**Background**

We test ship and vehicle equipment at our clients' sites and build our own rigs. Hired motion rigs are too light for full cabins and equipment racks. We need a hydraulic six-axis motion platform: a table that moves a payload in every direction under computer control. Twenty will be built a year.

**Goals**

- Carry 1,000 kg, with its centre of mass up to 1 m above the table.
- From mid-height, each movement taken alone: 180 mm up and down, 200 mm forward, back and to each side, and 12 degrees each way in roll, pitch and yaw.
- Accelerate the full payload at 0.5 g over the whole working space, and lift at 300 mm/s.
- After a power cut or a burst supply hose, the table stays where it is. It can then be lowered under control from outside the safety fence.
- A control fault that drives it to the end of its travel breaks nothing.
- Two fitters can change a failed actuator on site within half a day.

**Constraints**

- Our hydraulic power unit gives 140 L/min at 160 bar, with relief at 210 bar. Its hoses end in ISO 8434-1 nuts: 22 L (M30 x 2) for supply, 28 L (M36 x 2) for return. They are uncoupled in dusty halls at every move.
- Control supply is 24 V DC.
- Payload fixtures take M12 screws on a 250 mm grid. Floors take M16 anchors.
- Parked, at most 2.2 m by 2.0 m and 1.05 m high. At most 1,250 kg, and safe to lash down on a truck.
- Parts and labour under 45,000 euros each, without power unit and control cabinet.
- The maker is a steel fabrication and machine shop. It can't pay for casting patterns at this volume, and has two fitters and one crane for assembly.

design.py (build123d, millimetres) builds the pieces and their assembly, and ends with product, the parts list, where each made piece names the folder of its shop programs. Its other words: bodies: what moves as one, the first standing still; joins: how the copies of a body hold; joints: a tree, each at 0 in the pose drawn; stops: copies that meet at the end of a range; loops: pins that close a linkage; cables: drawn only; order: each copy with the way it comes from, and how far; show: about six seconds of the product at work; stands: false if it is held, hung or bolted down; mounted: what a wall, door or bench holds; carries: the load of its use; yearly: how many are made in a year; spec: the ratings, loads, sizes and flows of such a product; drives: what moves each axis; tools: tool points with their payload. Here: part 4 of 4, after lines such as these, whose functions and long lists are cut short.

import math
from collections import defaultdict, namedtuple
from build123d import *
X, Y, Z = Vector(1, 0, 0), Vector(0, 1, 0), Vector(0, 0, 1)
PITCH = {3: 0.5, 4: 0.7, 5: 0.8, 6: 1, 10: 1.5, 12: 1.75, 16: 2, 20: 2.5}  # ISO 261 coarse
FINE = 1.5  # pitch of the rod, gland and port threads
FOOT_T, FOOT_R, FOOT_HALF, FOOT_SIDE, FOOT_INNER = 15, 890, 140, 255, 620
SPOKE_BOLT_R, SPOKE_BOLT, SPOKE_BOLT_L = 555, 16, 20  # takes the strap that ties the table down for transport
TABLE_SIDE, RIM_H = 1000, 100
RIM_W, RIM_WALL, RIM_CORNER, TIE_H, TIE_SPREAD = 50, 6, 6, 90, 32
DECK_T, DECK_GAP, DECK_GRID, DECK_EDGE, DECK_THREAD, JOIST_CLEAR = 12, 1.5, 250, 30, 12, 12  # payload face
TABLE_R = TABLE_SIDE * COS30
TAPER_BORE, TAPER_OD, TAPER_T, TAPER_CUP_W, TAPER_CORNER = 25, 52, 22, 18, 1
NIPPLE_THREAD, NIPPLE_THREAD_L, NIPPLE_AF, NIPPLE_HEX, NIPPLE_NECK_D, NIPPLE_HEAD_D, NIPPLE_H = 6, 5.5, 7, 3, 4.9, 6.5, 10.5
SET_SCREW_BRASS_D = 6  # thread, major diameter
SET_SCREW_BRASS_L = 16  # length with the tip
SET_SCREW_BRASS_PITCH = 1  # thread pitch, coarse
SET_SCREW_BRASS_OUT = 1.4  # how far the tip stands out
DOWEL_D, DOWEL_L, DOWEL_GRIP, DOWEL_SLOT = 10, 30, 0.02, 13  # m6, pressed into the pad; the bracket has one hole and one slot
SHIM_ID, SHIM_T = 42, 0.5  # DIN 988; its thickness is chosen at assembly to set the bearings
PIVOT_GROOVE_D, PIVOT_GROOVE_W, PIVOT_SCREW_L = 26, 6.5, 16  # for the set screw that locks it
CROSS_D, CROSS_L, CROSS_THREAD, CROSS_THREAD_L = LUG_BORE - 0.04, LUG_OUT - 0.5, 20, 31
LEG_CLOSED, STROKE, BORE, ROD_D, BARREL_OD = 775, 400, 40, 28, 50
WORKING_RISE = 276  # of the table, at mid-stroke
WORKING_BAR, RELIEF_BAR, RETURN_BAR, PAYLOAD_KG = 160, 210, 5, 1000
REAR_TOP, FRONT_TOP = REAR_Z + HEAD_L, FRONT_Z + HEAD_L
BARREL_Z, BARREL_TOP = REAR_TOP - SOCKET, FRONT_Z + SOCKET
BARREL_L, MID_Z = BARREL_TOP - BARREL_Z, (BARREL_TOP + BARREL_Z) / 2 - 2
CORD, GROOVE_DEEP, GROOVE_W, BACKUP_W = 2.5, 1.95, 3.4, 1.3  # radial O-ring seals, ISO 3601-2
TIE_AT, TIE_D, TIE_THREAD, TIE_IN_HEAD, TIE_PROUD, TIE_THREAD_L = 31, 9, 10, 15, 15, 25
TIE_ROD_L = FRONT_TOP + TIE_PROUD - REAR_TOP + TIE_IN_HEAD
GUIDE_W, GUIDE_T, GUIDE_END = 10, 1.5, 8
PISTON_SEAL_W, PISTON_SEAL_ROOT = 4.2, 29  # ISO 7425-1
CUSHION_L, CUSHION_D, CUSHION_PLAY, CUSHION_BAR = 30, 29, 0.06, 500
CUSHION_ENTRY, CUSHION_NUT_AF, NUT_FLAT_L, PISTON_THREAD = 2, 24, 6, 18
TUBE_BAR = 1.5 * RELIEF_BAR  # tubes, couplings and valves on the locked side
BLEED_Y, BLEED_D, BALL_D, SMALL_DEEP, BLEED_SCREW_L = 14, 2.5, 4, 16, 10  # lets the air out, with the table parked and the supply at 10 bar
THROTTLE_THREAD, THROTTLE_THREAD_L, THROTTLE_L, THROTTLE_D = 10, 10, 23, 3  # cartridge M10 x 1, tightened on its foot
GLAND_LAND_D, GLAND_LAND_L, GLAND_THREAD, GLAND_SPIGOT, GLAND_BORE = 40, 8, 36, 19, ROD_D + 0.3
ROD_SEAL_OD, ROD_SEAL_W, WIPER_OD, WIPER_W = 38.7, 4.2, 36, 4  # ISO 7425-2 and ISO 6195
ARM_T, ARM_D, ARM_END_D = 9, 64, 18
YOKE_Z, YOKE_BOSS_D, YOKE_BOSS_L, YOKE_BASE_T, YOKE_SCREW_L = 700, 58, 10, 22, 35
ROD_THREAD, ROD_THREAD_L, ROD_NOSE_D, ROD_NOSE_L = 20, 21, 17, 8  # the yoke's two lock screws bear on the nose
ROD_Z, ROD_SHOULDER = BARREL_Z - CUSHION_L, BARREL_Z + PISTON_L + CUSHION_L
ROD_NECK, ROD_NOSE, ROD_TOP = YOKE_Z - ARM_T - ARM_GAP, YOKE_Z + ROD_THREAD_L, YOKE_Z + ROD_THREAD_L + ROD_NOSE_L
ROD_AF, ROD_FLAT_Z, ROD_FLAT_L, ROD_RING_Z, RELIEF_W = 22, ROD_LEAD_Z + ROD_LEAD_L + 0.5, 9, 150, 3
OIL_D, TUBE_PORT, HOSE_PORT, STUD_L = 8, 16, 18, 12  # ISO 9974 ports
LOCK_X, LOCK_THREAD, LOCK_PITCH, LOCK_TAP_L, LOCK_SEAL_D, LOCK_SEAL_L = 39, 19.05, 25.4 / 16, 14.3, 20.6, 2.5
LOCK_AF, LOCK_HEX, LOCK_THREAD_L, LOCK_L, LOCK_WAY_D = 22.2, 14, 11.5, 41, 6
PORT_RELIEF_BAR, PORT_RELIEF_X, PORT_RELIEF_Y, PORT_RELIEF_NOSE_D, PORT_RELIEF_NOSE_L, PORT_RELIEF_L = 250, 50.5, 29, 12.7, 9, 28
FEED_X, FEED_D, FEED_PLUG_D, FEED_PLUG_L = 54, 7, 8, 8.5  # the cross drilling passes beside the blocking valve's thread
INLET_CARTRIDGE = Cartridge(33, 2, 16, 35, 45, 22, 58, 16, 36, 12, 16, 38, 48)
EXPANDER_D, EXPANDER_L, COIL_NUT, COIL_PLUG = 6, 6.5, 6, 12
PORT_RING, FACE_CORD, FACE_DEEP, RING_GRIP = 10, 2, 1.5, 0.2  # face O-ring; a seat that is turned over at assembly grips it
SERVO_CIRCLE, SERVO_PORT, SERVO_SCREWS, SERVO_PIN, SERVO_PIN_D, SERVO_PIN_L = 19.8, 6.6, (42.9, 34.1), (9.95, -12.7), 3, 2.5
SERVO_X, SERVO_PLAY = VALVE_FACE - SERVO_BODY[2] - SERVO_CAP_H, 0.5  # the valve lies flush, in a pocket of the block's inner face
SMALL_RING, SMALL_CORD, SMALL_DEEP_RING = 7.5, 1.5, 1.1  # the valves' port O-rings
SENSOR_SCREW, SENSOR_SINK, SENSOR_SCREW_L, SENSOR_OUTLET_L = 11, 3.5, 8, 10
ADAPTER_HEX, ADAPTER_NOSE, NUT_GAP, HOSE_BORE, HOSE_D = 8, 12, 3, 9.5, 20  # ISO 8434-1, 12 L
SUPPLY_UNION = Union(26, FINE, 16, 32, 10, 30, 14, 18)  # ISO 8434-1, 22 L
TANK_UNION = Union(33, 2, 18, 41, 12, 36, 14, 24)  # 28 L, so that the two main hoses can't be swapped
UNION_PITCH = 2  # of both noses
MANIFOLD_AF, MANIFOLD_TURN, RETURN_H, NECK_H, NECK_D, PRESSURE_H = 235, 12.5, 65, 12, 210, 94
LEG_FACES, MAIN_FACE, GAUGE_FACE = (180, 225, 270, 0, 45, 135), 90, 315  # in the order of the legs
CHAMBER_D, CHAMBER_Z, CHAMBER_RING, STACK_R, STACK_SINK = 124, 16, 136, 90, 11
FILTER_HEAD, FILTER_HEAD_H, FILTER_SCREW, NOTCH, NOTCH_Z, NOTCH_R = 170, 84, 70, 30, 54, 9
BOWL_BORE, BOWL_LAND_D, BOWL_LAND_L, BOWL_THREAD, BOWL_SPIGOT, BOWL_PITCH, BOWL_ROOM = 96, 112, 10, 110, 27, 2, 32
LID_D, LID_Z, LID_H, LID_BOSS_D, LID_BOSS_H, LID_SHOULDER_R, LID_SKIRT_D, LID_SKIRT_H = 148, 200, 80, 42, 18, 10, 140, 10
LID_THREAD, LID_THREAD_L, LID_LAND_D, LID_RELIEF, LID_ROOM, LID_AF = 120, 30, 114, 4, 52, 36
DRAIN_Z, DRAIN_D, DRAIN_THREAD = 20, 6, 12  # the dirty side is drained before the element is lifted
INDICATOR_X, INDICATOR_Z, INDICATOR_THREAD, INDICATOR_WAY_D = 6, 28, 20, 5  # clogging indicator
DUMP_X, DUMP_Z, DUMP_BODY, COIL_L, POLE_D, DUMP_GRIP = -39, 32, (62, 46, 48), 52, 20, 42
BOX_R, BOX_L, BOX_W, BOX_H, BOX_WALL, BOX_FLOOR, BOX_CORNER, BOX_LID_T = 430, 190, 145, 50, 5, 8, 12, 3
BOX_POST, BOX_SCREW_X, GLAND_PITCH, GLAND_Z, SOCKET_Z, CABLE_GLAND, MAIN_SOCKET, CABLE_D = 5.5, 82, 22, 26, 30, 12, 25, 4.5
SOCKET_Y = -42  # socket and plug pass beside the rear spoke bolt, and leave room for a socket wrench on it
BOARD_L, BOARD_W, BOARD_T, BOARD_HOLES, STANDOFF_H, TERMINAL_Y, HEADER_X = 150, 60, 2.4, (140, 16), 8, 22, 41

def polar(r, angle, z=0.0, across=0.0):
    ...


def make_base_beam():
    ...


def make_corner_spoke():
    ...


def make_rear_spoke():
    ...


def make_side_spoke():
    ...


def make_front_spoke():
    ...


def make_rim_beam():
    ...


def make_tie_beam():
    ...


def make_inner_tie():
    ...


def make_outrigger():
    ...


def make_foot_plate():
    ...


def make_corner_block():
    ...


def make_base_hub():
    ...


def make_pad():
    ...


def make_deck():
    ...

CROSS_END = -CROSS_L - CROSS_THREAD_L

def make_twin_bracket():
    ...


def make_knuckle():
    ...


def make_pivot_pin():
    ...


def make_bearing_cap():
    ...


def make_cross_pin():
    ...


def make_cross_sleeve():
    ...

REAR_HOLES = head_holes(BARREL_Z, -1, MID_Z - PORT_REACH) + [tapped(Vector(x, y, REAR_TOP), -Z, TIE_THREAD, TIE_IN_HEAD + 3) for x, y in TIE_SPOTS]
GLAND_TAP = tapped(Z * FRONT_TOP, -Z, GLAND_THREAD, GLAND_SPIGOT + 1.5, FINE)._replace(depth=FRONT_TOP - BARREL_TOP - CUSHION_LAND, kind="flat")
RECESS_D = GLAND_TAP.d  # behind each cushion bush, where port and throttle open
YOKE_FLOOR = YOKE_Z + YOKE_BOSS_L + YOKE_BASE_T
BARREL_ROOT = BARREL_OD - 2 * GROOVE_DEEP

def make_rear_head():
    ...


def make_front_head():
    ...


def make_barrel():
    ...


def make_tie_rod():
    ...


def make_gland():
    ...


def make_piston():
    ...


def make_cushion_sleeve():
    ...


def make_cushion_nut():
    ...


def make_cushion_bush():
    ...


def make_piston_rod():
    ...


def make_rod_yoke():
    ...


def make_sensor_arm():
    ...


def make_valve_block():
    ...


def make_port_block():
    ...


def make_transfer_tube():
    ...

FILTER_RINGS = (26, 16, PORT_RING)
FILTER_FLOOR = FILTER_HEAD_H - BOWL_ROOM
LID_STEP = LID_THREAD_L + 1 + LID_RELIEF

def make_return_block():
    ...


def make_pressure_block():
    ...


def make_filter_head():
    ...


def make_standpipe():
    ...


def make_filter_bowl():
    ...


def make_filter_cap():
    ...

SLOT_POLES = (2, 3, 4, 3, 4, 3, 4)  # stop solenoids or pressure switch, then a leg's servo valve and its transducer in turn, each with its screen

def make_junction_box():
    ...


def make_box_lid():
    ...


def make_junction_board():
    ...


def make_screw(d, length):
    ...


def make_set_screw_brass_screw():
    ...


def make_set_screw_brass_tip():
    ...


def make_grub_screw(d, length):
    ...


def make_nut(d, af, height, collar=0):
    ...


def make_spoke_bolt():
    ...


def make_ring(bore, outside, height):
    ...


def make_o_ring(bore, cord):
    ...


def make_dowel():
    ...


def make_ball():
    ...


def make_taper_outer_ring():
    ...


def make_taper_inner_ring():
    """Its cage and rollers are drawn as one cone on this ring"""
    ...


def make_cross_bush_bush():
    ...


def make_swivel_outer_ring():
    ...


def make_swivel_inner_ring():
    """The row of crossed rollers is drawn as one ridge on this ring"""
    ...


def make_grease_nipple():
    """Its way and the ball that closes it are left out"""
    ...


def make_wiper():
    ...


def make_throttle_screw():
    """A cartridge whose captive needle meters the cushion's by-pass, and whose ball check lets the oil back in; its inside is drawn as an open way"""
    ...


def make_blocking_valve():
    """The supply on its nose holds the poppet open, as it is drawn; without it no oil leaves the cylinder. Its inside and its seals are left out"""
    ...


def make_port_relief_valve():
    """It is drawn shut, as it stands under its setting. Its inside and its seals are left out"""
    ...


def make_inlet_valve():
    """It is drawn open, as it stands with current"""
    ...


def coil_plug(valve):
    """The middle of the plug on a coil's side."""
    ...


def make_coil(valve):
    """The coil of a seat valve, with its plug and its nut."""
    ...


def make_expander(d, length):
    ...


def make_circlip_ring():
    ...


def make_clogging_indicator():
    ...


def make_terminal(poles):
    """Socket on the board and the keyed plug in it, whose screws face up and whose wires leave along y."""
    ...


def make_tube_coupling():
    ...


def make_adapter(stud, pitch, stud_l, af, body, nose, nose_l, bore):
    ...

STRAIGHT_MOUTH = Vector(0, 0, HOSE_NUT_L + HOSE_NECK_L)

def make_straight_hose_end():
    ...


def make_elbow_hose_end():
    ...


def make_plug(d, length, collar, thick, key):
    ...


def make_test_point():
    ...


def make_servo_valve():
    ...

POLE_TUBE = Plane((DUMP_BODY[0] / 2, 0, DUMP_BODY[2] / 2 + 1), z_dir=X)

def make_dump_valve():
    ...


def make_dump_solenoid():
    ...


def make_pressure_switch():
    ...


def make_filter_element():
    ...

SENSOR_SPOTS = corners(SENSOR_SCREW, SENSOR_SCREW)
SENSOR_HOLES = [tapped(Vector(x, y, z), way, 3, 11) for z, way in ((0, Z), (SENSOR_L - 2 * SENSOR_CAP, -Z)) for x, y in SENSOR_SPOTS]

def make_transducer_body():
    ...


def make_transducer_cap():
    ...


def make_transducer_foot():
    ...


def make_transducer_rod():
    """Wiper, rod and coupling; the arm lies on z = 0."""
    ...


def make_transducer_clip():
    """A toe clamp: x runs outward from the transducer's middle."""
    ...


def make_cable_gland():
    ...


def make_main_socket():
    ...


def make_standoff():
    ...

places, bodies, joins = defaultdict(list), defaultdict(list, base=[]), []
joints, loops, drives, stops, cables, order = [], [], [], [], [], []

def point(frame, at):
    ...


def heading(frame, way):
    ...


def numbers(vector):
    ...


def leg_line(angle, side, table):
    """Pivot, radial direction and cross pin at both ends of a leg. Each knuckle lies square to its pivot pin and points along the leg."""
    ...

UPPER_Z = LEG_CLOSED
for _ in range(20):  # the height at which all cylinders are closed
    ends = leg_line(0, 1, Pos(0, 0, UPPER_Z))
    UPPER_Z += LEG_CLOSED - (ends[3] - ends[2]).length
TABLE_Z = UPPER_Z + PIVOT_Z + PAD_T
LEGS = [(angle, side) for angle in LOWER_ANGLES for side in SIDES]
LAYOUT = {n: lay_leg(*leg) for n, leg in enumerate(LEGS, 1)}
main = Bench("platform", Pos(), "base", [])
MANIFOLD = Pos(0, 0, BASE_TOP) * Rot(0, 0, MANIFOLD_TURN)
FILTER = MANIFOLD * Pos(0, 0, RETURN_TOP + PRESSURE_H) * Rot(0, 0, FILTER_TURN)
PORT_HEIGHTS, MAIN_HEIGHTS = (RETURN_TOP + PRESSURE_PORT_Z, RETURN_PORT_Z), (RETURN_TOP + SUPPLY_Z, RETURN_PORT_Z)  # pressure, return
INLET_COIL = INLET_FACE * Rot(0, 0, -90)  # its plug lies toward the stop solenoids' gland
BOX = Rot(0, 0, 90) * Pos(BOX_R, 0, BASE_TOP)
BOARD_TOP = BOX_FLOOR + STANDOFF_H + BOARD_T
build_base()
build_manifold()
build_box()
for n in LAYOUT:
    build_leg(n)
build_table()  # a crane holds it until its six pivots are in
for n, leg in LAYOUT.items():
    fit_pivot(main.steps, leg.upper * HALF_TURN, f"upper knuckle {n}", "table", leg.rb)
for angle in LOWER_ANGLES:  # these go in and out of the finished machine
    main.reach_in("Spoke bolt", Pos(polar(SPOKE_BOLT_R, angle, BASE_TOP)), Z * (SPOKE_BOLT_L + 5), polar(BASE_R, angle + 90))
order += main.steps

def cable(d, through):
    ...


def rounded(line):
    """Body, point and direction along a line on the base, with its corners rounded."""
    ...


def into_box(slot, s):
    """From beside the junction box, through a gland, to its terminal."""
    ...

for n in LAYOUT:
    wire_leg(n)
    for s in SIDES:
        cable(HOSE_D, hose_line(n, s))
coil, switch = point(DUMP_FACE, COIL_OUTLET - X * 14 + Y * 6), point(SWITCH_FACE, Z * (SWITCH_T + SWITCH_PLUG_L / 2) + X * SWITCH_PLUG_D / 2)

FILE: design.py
inlet_top, inlet_back, above_inlet, behind_inlet = [point(MANIFOLD * INLET_COIL, coil_plug(INLET_CARTRIDGE) + way * reach) for reach in (COIL_PLUG / 2, 70) for way in (Y, Z)]
cable(CABLE_D, rounded([*[point(FILTER, p) for p in (coil, Vector(-118, coil.Y, 5), Vector(-118, 80, 5))], above_inlet, inlet_top]))
cable(CABLE_D, rounded([inlet_back, behind_inlet] + into_box(0, 1)))
cable(CABLE_D, rounded([point(FILTER, p) for p in (switch, switch + Y * 110, Vector(10, 200, -35))] + into_box(0, -1)))
CORES_WAY = (((BOX_L / 2 - 8, SOCKET_Y, SOCKET_Z), -X), ((HEADER_X + 18, SOCKET_Y + 16, SOCKET_Z + 10), Vector(-2, 3)), ((HEADER_X, 0, BOARD_TOP + 4), Vector(-1, 1, -3)))
cable(7, [("base", point(BOX, Vector(at)), heading(BOX, way)) for at, way in CORES_WAY])  # the socket's 30 cores, drawn as one


SCREWS = {"Bracket screw": (12, 35), "Stack screw": (10, 180), "Filter screw": (10, 70), "Cap screw": (6, 20), "Port screw": (6, 30), "Valve screw": (5, 25), "Dump valve screw": (5, 50),
          "Box screw": (5, 16), "Clamp screw": (4, 20), "Lid screw": (4, 10), "Board screw": (3, 6)}
O_RINGS = {"Barrel O-ring": (45.5, CORD), "Gland O-ring": (35.5, CORD), "Rod O-ring": (15.5, CORD), "Bowl O-ring": (107.5, CORD), "Cap O-ring": (109.5, CORD), "Chamber O-ring": (CHAMBER_RING, CORD),
           "Outlet O-ring": (FILTER_RINGS[0], FACE_CORD), "Inlet O-ring": (FILTER_RINGS[1], FACE_CORD), "Port O-ring": (PORT_RING, FACE_CORD), "Valve O-ring": (SMALL_RING, SMALL_CORD),
           "Element O-ring": (20.5, FACE_CORD)}


def placed(piece, shape=None):
    if piece in SCREWS:
        shape = make_screw(*SCREWS[piece])
    elif piece in O_RINGS:
        shape = make_o_ring(*O_RINGS[piece])
    return [place * shape for place in places[piece]]


if __name__ == "__main__":
    assembly = Compound(children=[
        *placed("Foot plate", make_foot_plate()),  # Foot plate
        *placed("Corner block", make_corner_block()),  # Corner block
        *placed("Base hub", make_base_hub()),  # Base hub
        *placed("Base beam", make_base_beam()),  # Base beam
        *placed("Corner spoke", make_corner_spoke()),  # Corner spoke
        *placed("Rear spoke", make_rear_spoke()),  # Rear spoke
        *placed("Side spoke", make_side_spoke()),  # Side spoke
        *placed("Front spoke", make_front_spoke()),  # Front spoke
        *placed("Pad", make_pad()),  # Pad
        *placed("Rim beam", make_rim_beam()),  # Rim beam
        *placed("Tie beam", make_tie_beam()),  # Tie beam
        *placed("Inner tie", make_inner_tie()),  # Inner tie
        *placed("Outrigger", make_outrigger()),  # Outrigger
        *placed("Deck", make_deck()),  # Deck
        *placed("Twin bracket", make_twin_bracket()),  # Twin bracket
        *placed("Knuckle", make_knuckle()),  # Knuckle
        *placed("Pivot pin", make_pivot_pin()),  # Pivot pin
        *placed("Bearing cap", make_bearing_cap()),  # Bearing cap
        *placed("Cross pin", make_cross_pin()),  # Cross pin
        *placed("Cross sleeve", make_cross_sleeve()),  # Cross sleeve
        *placed("Rear head", make_rear_head()),  # Rear head
        *placed("Front head", make_front_head()),  # Front head
        *placed("Barrel", make_barrel()),  # Barrel
        *placed("Tie rod", make_tie_rod()),  # Tie rod
        *placed("Gland", make_gland()),  # Gland
        *placed("Piston", make_piston()),  # Piston
        *placed("Piston rod", make_piston_rod()),  # Piston rod
        *placed("Cushion sleeve", make_cushion_sleeve()),  # Cushion sleeve
        *placed("Cushion nut", make_cushion_nut()),  # Cushion nut
        *placed("Cushion bush", make_cushion_bush()),  # Cushion bush
        *placed("Rod yoke", make_rod_yoke()),  # Rod yoke
        *placed("Sensor arm", make_sensor_arm()),  # Sensor arm
        *placed("Valve block", make_valve_block()),  # Valve block
        *placed("Port block", make_port_block()),  # Port block
        *placed("Transfer tube", make_transfer_tube()),  # Transfer tube
        *placed("Return block", make_return_block()),  # Return block
        *placed("Pressure block", make_pressure_block()),  # Pressure block
        *placed("Filter head", make_filter_head()),  # Filter head
        *placed("Standpipe", make_standpipe()),  # Standpipe
        *placed("Filter bowl", make_filter_bowl()),  # Filter bowl
        *placed("Filter cap", make_filter_cap()),  # Filter cap
        *placed("Junction box", make_junction_box()),  # Junction box
        *placed("Box lid", make_box_lid()),  # Box lid
        *placed("Junction board", make_junction_board()),  # Junction board
        *placed("Dowel", make_dowel()),  # Dowel
        *placed("Taper outer ring", make_taper_outer_ring()),  # Taper outer ring
        *placed("Taper inner ring", make_taper_inner_ring()),  # Taper inner ring
        *placed("Cross bush", make_cross_bush_bush()),  # Cross bush
        *placed("Swivel outer ring", make_swivel_outer_ring()),  # Swivel outer ring
        *placed("Swivel inner ring", make_swivel_inner_ring()),  # Swivel inner ring
        *placed("Grease nipple", make_grease_nipple()),  # Grease nipple
        *placed("Rod seal", make_ring(ROD_D - 0.6, ROD_SEAL_OD + 0.8, ROD_SEAL_W)),  # Rod seal
        *placed("Wiper", make_wiper()),  # Wiper
        *placed("Throttle screw", make_throttle_screw()),  # Throttle screw
        *placed("Blocking valve", make_blocking_valve()),  # Blocking valve
        *placed("Port relief valve", make_port_relief_valve()),  # Port relief valve
        *placed("Inlet valve", make_inlet_valve()),  # Inlet valve
        *placed("Inlet coil", make_coil(INLET_CARTRIDGE)),  # Inlet coil
        *placed("Expander plug", make_expander(EXPANDER_D, EXPANDER_L)),  # Expander plug
        *placed("Feed plug", make_expander(FEED_PLUG_D, FEED_PLUG_L)),  # Feed plug
        *placed("Rod circlip", make_circlip_ring()),  # Rod circlip
        *placed("Clogging indicator", make_clogging_indicator()),  # Clogging indicator
        *placed("Tube coupling", make_tube_coupling()),  # Tube coupling
        *placed("Straight hose end", make_straight_hose_end()),  # Straight hose end
        *placed("Elbow hose end", make_elbow_hose_end()),  # Elbow hose end
        *placed("Test point", make_test_point()),  # Test point
        *placed("Servo valve", make_servo_valve()),  # Servo valve
        *placed("Dump valve", make_dump_valve()),  # Dump valve
        *placed("Dump solenoid", make_dump_solenoid()),  # Dump solenoid
        *placed("Pressure switch", make_pressure_switch()),  # Pressure switch
        *placed("Filter element", make_filter_element()),  # Filter element
        *placed("Transducer body", make_transducer_body()),  # Transducer body
        *placed("Transducer cap", make_transducer_cap()),  # Transducer cap
        *placed("Transducer foot", make_transducer_foot()),  # Transducer foot
        *placed("Transducer rod", make_transducer_rod()),  # Transducer rod
        *placed("Transducer clip", make_transducer_clip()),  # Transducer clip
        *placed("Cable gland", make_cable_gland()),  # Cable gland
        *placed("Main socket", make_main_socket()),  # Main socket
        *placed("Terminal 2-pole", make_terminal(2)),  # Terminal 2-pole
        *placed("Terminal 3-pole", make_terminal(3)),  # Terminal 3-pole
        *placed("Terminal 4-pole", make_terminal(4)),  # Terminal 4-pole
        *placed("Standoff", make_standoff()),  # Standoff
        *placed("Bleed ball", make_ball()),  # Bleed ball
        *placed("Cross pin washer", make_ring(21, 37, 3)),  # Cross pin washer
        *placed("Cross pin nut", make_nut(20, 30, 18, 6)),  # Cross pin nut
        *placed("Tie rod nut", make_nut(10, 16, 8.4)),  # Tie rod nut
        *placed("Yoke nut", make_nut(6, 10, 5.2)),  # Yoke nut
        *placed("Sensor nut", make_nut(5, 8, 4.7, 1.5)),  # Sensor nut
        *placed("Shim", make_ring(SHIM_ID, TAPER_OD - 0.2, SHIM_T)),  # Shim
        *placed("Piston seal", make_ring(PISTON_SEAL_ROOT - 0.8, BORE + 0.6, PISTON_SEAL_W)),  # Piston seal
        *placed("Piston guide ring", make_ring(BORE - 2 * GUIDE_T, BORE - 0.06, GUIDE_W)),  # Piston guide ring
        *placed("Rod guide ring", make_ring(ROD_D + 0.02, ROD_D + 2 * GUIDE_T, GUIDE_W)),  # Rod guide ring
        *placed("Back-up ring", make_ring(BARREL_ROOT, BARREL_OD, BACKUP_W)),  # Back-up ring
        *placed("Hose adapter", make_adapter(HOSE_PORT, FINE, STUD_L, 24, ADAPTER_HEX, HOSE_PORT, ADAPTER_NOSE, HOSE_BORE)),  # Hose adapter
        *placed("Main adapter", make_adapter(*SUPPLY_UNION)),  # Main adapter
        *placed("Tank adapter", make_adapter(*TANK_UNION)),  # Tank adapter
        *placed("Gauge plug", make_plug(HOSE_PORT, STUD_L, 24, 4, 8)),  # Gauge plug
        *placed("Gallery plug", make_plug(10, 8, 14, 3, 5)),  # Gallery plug
        *placed("Drain plug", make_plug(DRAIN_THREAD, STUD_L, 17, 3, 6)),  # Drain plug
        *placed("Spoke bolt", make_spoke_bolt()),  # Spoke bolt
        *placed("Bracket screw"),  # Bracket screw
        *placed("Stack screw"),  # Stack screw
        *placed("Filter screw"),  # Filter screw
        *placed("Cap screw"),  # Cap screw
        *placed("Port screw"),  # Port screw
        *placed("Valve screw"),  # Valve screw
        *placed("Dump valve screw"),  # Dump valve screw
        *placed("Box screw"),  # Box screw
        *placed("Clamp screw"),  # Clamp screw
        *placed("Lid screw"),  # Lid screw
        *placed("Board screw"),  # Board screw
        *placed("Set screw", make_set_screw_brass_screw()),  # Set screw
        *placed("Set screw tip", make_set_screw_brass_tip()),  # Set screw tip
        *placed("Bleed screw", make_grub_screw(6, BLEED_SCREW_L)),  # Bleed screw
        *placed("Pivot screw", make_grub_screw(6, PIVOT_SCREW_L)),  # Pivot screw
        *placed("Yoke screw", make_grub_screw(6, YOKE_SCREW_L)),  # Yoke screw
        *placed("Barrel O-ring"),  # Barrel O-ring
        *placed("Gland O-ring"),  # Gland O-ring
        *placed("Rod O-ring"),  # Rod O-ring
        *placed("Bowl O-ring"),  # Bowl O-ring
        *placed("Cap O-ring"),  # Cap O-ring
        *placed("Chamber O-ring"),  # Chamber O-ring
        *placed("Outlet O-ring"),  # Outlet O-ring
        *placed("Inlet O-ring"),  # Inlet O-ring
        *placed("Port O-ring"),  # Port O-ring
        *placed("Valve O-ring"),  # Valve O-ring
        *placed("Element O-ring"),  # Element O-ring
    ])

BLACK, SILVER, RED, YELLOW_ZINC = "#302e30 paint", "#c3c7ce paint", "#e02a20 paint", "#b0a062 zinc steel"
S235, S355, C45, CRMO = "mild steel S235", "structural steel S355", "steel C45", "alloy steel 42CrMo4"


def thread(male, d, pitch, z0, z1):
    return {"male": male, "d": d, "pitch": pitch, "from": [0, 0, z0], "to": [0, 0, z1]}


def hole_thread(hole):
    return {"male": False, "d": hole.thread, "pitch": hole.pitch, "from": numbers(hole.at), "to": numbers(hole.at + hole.way * hole.thread_depth)}


def made(material, finish, *threads):
    return {"material": material, "finish": finish, **({"threads": list(threads)} if threads else {})}


def bought(name, material, finish, grams, *threads):
    return {"bought": name, "grams": grams, **made(material, finish, *threads)}


def stud_thread(valve):
    return thread(True, valve.thread, valve.pitch, -valve.thread_l, 0)


def pole_thread(male, valve):
    """On a seat valve's pole tube, and in its coil's nut."""
    return thread(male, valve.pole_d, 1, valve.hex_h + valve.coil_l, valve.hex_h + valve.coil_l + COIL_NUT)


def union_threads(union):
    """Its stud, and the nose that takes a hose of the power unit."""
    return thread(True, union.stud, union.pitch, -union.stud_l, 0), thread(True, union.nose, UNION_PITCH, union.body, union.body + union.nose_l)


MADE = {
    **{name: made(S235, BLACK) for name in ("Foot plate", "Corner block", "Base hub", "Base beam", "Corner spoke", "Rear spoke", "Side spoke", "Front spoke", "Pad", "Rim beam", "Tie beam", "Inner tie", "Outrigger", "Deck")},
    "Twin bracket": made(S355, YELLOW_ZINC),
    "Knuckle": made(CRMO, YELLOW_ZINC),
    "Pivot pin": made(CRMO, "ground steel"),
    "Bearing cap": made(C45, "zinc steel"),
    "Cross pin": made(CRMO, "zinc steel", thread(True, CROSS_THREAD, PITCH[CROSS_THREAD], CROSS_END, -CROSS_L - 5)),
    "Cross sleeve": made("bearing steel 100Cr6", "ground steel"),
    "Rear head": made(C45, SILVER, *[hole_thread(hole) for hole in REAR_HOLES if hole.thread == TIE_THREAD]),
    "Front head": made(C45, SILVER, thread(False, GLAND_THREAD, FINE, FRONT_TOP - GLAND_LAND_L, FRONT_TOP - GLAND_TAP.thread_depth)),
    "Barrel": made(S355, SILVER),
    "Tie rod": made(CRMO, "zinc steel", *[thread(True, TIE_THREAD, PITCH[TIE_THREAD], z, z + TIE_THREAD_L) for z in (0, TIE_ROD_L - TIE_THREAD_L)]),
    "Gland": made("ductile iron", SILVER, thread(True, GLAND_THREAD, FINE, -GLAND_SPIGOT, 0.5 - GLAND_LAND_L - RELIEF_W)),
    "Piston": made("ductile iron", "bright steel"),
    "Piston rod": made(CRMO, "chrome", thread(True, PISTON_THREAD, FINE, ROD_Z, BARREL_Z + 2 - RELIEF_W), thread(True, ROD_THREAD, FINE, YOKE_Z + RELIEF_W, ROD_NOSE)),
    "Cushion sleeve": made(C45, "bright steel"),
    "Cushion nut": made(C45, "bright steel", thread(False, PISTON_THREAD, FINE, 0, CUSHION_L)),
    "Rod yoke": made(C45, "#b5ac8c zinc steel", thread(False, ROD_THREAD, FINE, YOKE_Z, YOKE_FLOOR)),
    "Sensor arm": made(C45, "blackened steel"),
    "Valve block": made(C45, SILVER),
    "Port block": made(C45, SILVER),
    "Transfer tube": made(S235, "zinc steel"),
    "Return block": made(C45, "#a39b78 zinc steel"),
    "Pressure block": made(C45, "#a39b78 zinc steel"),
    "Filter head": made(C45, RED, thread(False, BOWL_THREAD, BOWL_PITCH, FILTER_FLOOR + LID_RELIEF, FILTER_HEAD_H - BOWL_LAND_L)),
    "Filter bowl": made(C45, RED, thread(True, BOWL_THREAD, BOWL_PITCH, -BOWL_SPIGOT, 0.5 - BOWL_LAND_L - LID_RELIEF), thread(True, LID_THREAD, BOWL_PITCH, LID_Z + LID_RELIEF, LID_Z + LID_THREAD_L)),
    "Filter cap": made(C45, RED, thread(False, LID_THREAD, BOWL_PITCH, 0, LID_STEP - LID_RELIEF)),
    "Junction box": made("aluminium 6061-T6", "black anodised aluminium"),
    "Box lid": made("aluminium 5052-H32", "black anodised aluminium"),
    "Junction board": made("FR4", "green plastic"),
    "Standpipe": made(C45, "bright steel"),
    "Cushion bush": made("phosphor bronze", "bronze"),
}
TAPER = "taper roller bearing 33205, 25 x 52 x 22"
SWIVEL = "crossed roller bearing 25 x 41 x 8, whole rings, sealed, 3.83 kN"
SET_SCREW = "set screw with brass tip M6 x 16, socket 3"
TRANSDUCER = "linear position transducer KTC-400, rod potentiometer 5 kohm, 400 mm, 10 V 2 mA"
SOLENOID_VALVE = "solenoid dump valve 2/2, ISO 4401-03, open without current, 315 bar, 24 V DC 30 W"
INLET_VALVE = "solenoid seat valve 2/2, pilot-operated cartridge M33 x 2, shut without current, with its seals, 160 L/min, 350 bar, 24 V DC 21 W"
ZINC, HOSE_THREAD = ("zinc steel", "zinc steel"), thread(False, HOSE_PORT, FINE, 0, ADAPTER_NOSE - NUT_GAP)
POLE_THREAD = {"d": POLE_D, "pitch": 1, "from": numbers(POLE_TUBE.origin + X * (COIL_L - 8)), "to": numbers(POLE_TUBE.origin + X * COIL_L)}

BOUGHT = {
    **{name: {"bought": f"ISO4762 M{d}x{length}", "finish": "blackened steel"} for name, (d, length) in SCREWS.items()},
    **{name: {"bought": f"ORING {bore}x{cord}", "material": "rubber NBR"} for name, (bore, cord) in O_RINGS.items()},
    "Bleed screw": {"bought": f"ISO4026 M6x{BLEED_SCREW_L}", "finish": "blackened steel"},
    "Pivot screw": {"bought": f"ISO4026 M6x{PIVOT_SCREW_L}", "finish": "blackened steel"},
    "Yoke screw": {"bought": f"ISO4026 M6x{YOKE_SCREW_L}", "finish": "blackened steel"},
    "Yoke nut": {"bought": "ISO4032 M6"},
    "Spoke bolt": {"bought": f"ISO4017 M{SPOKE_BOLT}x{SPOKE_BOLT_L}", "finish": "blackened steel"},
    "Set screw": bought(SET_SCREW, "steel, 45H", "blackened steel", 2.29, thread(True, SET_SCREW_BRASS_D, SET_SCREW_BRASS_PITCH, SET_SCREW_BRASS_OUT, SET_SCREW_BRASS_L)),
    "Set screw tip": bought(SET_SCREW, "brass", "brass", 0.157),
    "Dowel": {"bought": f"ISO2338 {DOWEL_D}x{DOWEL_L}"},
    "Cross pin washer": {"bought": "ISO7089 M20"},
    "Cross pin nut": {"bought": "ISO7040 M20", "finish": "blackened steel"},
    "Tie rod nut": {"bought": "ISO4032 M10", "finish": "blackened steel"},  # class 10
    "Sensor nut": {"bought": "ISO7040 M5"},
    "Bleed ball": {"bought": f"BALL {BALL_D}"},
    "Cable gland": {"bought": "GLAND M12", "finish": "black plastic"},
    "Taper outer ring": bought(TAPER, "bearing steel 100Cr6", "ground steel", 75),
    "Taper inner ring": bought(TAPER, "bearing steel 100Cr6", "ground steel", 145),
    "Swivel outer ring": bought(SWIVEL, "bearing steel 100Cr6", "ground steel", 29),
    "Swivel inner ring": bought(SWIVEL, "bearing steel 100Cr6", "ground steel", 21),
    "Cross bush": bought("flanged composite bush 30 x 34 x 16, flange 42", "mild steel strip with sintered bronze and PTFE lining", "tin-plated steel", 31.29),
    "Shim": bought("shim ring 42 x 52 x 0.5, steel, DIN 988", "steel", "bright steel", 2.9),
    "Grease nipple": bought("grease nipple M6, DIN 71412 A, straight", *ZINC, 3, thread(True, NIPPLE_THREAD, PITCH[NIPPLE_THREAD], -NIPPLE_THREAD_L, 0)),
    "Rod seal": bought("rod seal 28 x 38.7 x 4.2, PTFE step ring on an NBR O-ring, 400 bar", "rubber NBR", "brown rubber", 3.5),
    "Wiper": bought("rod wiper 28 x 36 x 4, NBR", "rubber NBR", "black rubber", 2),
    "Piston seal": bought("piston seal 40 x 29 x 4.2, bronze-filled PTFE slipper on an NBR O-ring, 600 bar", "rubber NBR", "brown rubber", 4),
    "Piston guide ring": bought("guide tape 10 x 1.5, bronze-filled PTFE, for bore 40", "PTFE", "brown plastic", 5),
    "Rod guide ring": bought("guide tape 10 x 1.5, bronze-filled PTFE, for rod 28", "PTFE", "brown plastic", 4),
    "Back-up ring": bought("spiral back-up ring 46 x 50 x 1.3, PTFE", "PTFE", "white plastic", 1),
    "Throttle screw": bought("cushion cartridge M10 x 1, captive self-locking needle and ball check, with its seals, 500 bar", *ZINC, 9, thread(True, THROTTLE_THREAD, 1, -THROTTLE_THREAD_L, 0)),
    "Blocking valve": bought("pilot-to-open check valve, screw-in cartridge for cavity SAE 08-3, 3/4-16 UNF, pilot ratio 3:1, sealed pilot, with its seals, 30 L/min, 350 bar",
                             *ZINC, 90, thread(True, LOCK_THREAD, LOCK_PITCH, -LOCK_THREAD_L, -LOCK_SEAL_L)),
    "Port relief valve": bought(f"differential-area relief valve, screw-in cartridge for cavity SAE 08-2, 3/4-16 UNF, inlet at the side, with its seals, 30 L/min, 350 bar, set to {PORT_RELIEF_BAR} bar and capped",
                                *ZINC, 160, thread(True, LOCK_THREAD, LOCK_PITCH, -LOCK_THREAD_L, -LOCK_SEAL_L)),
    "Inlet valve": bought(INLET_VALVE, *ZINC, 340, stud_thread(INLET_CARTRIDGE), pole_thread(True, INLET_CARTRIDGE)),
    "Inlet coil": bought(INLET_VALVE, "steel", "black plastic", 260, pole_thread(False, INLET_CARTRIDGE)),
    "Expander plug": bought(f"ball expander plug {EXPANDER_D} x {EXPANDER_L}, for drilled oil ways, 350 bar", *ZINC, 1.2),
    "Feed plug": bought(f"ball expander plug {FEED_PLUG_D} x {FEED_PLUG_L}, for drilled oil ways, 350 bar", *ZINC, 2.8),
    "Rod circlip": bought("shaft circlip DIN 471 25 x 1.2, groove 23.9 x 1.3", "spring steel", "blackened spring steel", 1.8),
    "Clogging indicator": bought("differential pressure indicator M20 x 1.5, pop-up at 5 bar, with its seals, 420 bar", *ZINC, 130, thread(True, INDICATOR_THREAD, FINE, -STUD_L, 0)),
    "Tube coupling": bought("cutting ring stud coupling 12 L, M16 x 1.5 with captive seal, ISO 8434-1, 315 bar", *ZINC, 70, thread(True, TUBE_PORT, FINE, -STUD_L, 0)),
    "Hose adapter": bought("stud adapter 12 L, M18 x 1.5 with captive seal, ISO 8434-1, 315 bar", *ZINC, 50, thread(True, HOSE_PORT, FINE, -STUD_L, 0), thread(True, HOSE_PORT, FINE, ADAPTER_HEX, ADAPTER_HEX + ADAPTER_NOSE)),
    "Main adapter": bought("stud adapter 22 L, M26 x 1.5 with captive seal, ISO 8434-1, 250 bar", *ZINC, 105, *union_threads(SUPPLY_UNION)),
    "Tank adapter": bought("stud adapter 28 L, M33 x 2 with captive seal, ISO 8434-1, 160 bar", *ZINC, 170, *union_threads(TANK_UNION)),
    "Straight hose end": bought("crimped hose fitting DN10, straight, swivel nut M18 x 1.5, 315 bar", *ZINC, 105, HOSE_THREAD),
    "Elbow hose end": bought("crimped hose fitting DN10, 90 degrees, swivel nut M18 x 1.5, 315 bar", *ZINC, 135, HOSE_THREAD),
    "Gauge plug": bought("screw plug M18 x 1.5 with captive seal, 400 bar", "zinc steel", "blackened steel", 32, thread(True, HOSE_PORT, FINE, -STUD_L, 0)),
    "Gallery plug": bought("screw plug M10 x 1 with captive seal, 400 bar", *ZINC, 7, thread(True, 10, 1, -8, 0)),
    "Drain plug": bought("screw plug M12 x 1.5 with captive seal, 400 bar", *ZINC, 14, thread(True, DRAIN_THREAD, FINE, -STUD_L, 0)),
    "Test point": bought("test and bleed coupling M10 x 1 with captive seal and cap, 400 bar", *ZINC, 70, thread(True, 10, 1, -8, 0)),
    "Servo valve": bought("two-stage servo valve, ISO 10372 size 03, 2:1 spool for a single-rod cylinder, 25 L/min at A and 12.5 at B, 210 bar, 40 mA 80 ohm", "stainless steel", "#8d9096 paint", 420),
    "Dump valve": bought(SOLENOID_VALVE, "cast iron", "#b9c0c6 paint", 850, {"male": True, **POLE_THREAD}),
    "Dump solenoid": bought(SOLENOID_VALVE, "steel", "black plastic", 600, {"male": False, **POLE_THREAD}),
    "Pressure switch": bought("subplate pressure switch, 50 to 200 bar, 24 V 1 A", "steel", "#6f747a paint", 450),
    "Filter element": bought("pressure filter element 62 x 252, glass fibre, 5 micron, 160 L/min, collapse 210 bar", "glass fibre", "white plastic", 650),  # no by-pass ahead of servo valves
    "Transducer body": bought(TRANSDUCER, "aluminium", "#d0cdcf aluminium", 620, *map(hole_thread, SENSOR_HOLES)),
    **{name: bought(TRANSDUCER, "PA6-GF30", "#2f86d6 plastic", 25, *[{"male": True, "d": 3, "pitch": PITCH[3], "from": [x, y, 0], "to": [x, y, -SENSOR_SCREW_L]} for x, y in SENSOR_SPOTS])
       for name in ("Transducer cap", "Transducer foot")},
    "Transducer rod": bought(TRANSDUCER, "stainless steel", "stainless steel", 120, thread(True, 5, 0.8, 0, ARM_T + 8)),
    "Transducer clip": bought("toe clamp for the KTC profile, one M4 screw", *ZINC, 13),
    "Main socket": bought("circular socket M27, 37 poles, keyed, 150 V 5 A, panel thread M25 x 1.5", "brass", "nickel", 70, thread(True, MAIN_SOCKET, FINE, -8, 0)),
    **{f"Terminal {poles}-pole": bought(f"pluggable terminal block 3.81 mm, {poles} poles, board socket with keyed screw plug, 160 V 8 A", "PA6", "green plastic", poles) for poles in sorted(set(SLOT_POLES))},
    "Standoff": bought("male-female hexagon standoff M3 x 8 + 6, 5.5 across flats, brass", "brass", "brass", 2, thread(True, 3, 0.5, -6, 0), thread(False, 3, 0.5, STANDOFF_H - 6, STANDOFF_H)),
}


def pose(seconds, surge=0, sway=0, heave=0, roll=0, pitch=0, yaw=0):
    """The six strokes that put the table there, measured from its working height."""
    table = Pos(surge, sway, UPPER_Z + WORKING_RISE + heave) * Rot(roll, pitch, yaw)
    lines = [leg_line(*leg, table) for leg in LEGS]
    return {"move": {f"leg {n}.slide": round((line[3] - line[2]).length - LEG_CLOSED, 1) for n, line in enumerate(lines, 1)}, "seconds": seconds}


def flow(bar, frame, start, end, bore):
    return {"of": "hydraulic oil", "bar": bar, "in": numbers(point(frame, start)), "out": numbers(point(frame, end)), "bore": bore}


MAIN_MOUTH, TANK_MOUTH = [MANIFOLD_AF / 2 + union.body + union.nose_l - 2 for union in (SUPPLY_UNION, TANK_UNION)]
HOSE_MOUTH = MANIFOLD_AF / 2 + ADAPTER_HEX + NUT_GAP + STRAIGHT_MOUTH.Z
flows = [flow(WORKING_BAR, MANIFOLD, polar(MAIN_MOUTH, MAIN_FACE, MAIN_HEIGHTS[0]), polar(HOSE_MOUTH, LEG_FACES[0], PORT_HEIGHTS[0]), 8),  # through inlet valve and filter to a leg's hose
         flow(RETURN_BAR, MANIFOLD, polar(HOSE_MOUTH, LEG_FACES[0], PORT_HEIGHTS[1]), polar(TANK_MOUTH, MAIN_FACE, MAIN_HEIGHTS[1]), 8),  # back to the tank
         flow(WORKING_BAR, LAYOUT[1].frame, Vector(SERVO_X - 1, 0, MID_Z - SERVO_CIRCLE / 2 - 1), Vector(0, (RECESS_D + CUSHION_NUT_AF) / 4, ROD_Z + NUT_FLAT_L / 2), 4),  # servo valve to the room under the piston
         flow(WORKING_BAR, LAYOUT[1].frame, Vector(SERVO_X - 1, 0, MID_Z + SERVO_CIRCLE / 2 + 1), Vector((BORE + ROD_D) / 4, 0, BARREL_TOP - 10), 1.5)]  # and to the ring round the rod

product = {
    "name": "Hydraulic six-axis motion platform",
    "yearly": 20,
    "pieces": {**{name: {"folder": name.lower().replace(" ", "_"), **entry} for name, entry in MADE.items()}, **BOUGHT},
    "bodies": dict(bodies),
    "joins": joins,
    "joints": joints,
    "loops": loops,
    "stops": stops,
    "drives": drives,
    "tools": [{"on": "Deck-1", "at": [0, 0, TABLE_Z + TIE_H + DECK_T], "payload_kg": PAYLOAD_KG}],
    "carries": [{"on": ["Deck-1"], "newtons": round(9.81 * PAYLOAD_KG)}],
    "cables": cables,
    "order": order,
    "show": [pose(1.2, heave=60), pose(0.8, roll=14), pose(0.9, pitch=14), pose(0.9, yaw=16), pose(0.9, surge=150), pose(0.9, sway=-150), pose(1.2, heave=200)],
    "mounted": ["Foot plate-1", "Foot plate-2", "Foot plate-3"],
    "stands": False,  # anchored to the floor, inside a fence whose gate is part of the stop circuit
    "spec": {"grams": 1100000,
             "size": [2 * TABLE_SIDE, round(TABLE_R + FOOT_R), round(TABLE_Z + TIE_H + DECK_T)],
             "volts": 24,
             "mates": [["Deck-1", f"M{DECK_THREAD}"], ["Main adapter-1", f"M{SUPPLY_UNION.nose}x{UNION_PITCH}"], ["Tank adapter-1", f"M{TANK_UNION.nose}x{UNION_PITCH}"]],
             "loads": [{"in": "Barrel-1", "bar": CUSHION_BAR}, {"in": "Transfer tube-1", "bar": TUBE_BAR}, {"in": "Filter bowl-1", "bar": RELIEF_BAR}],
             "flows": flows},
}
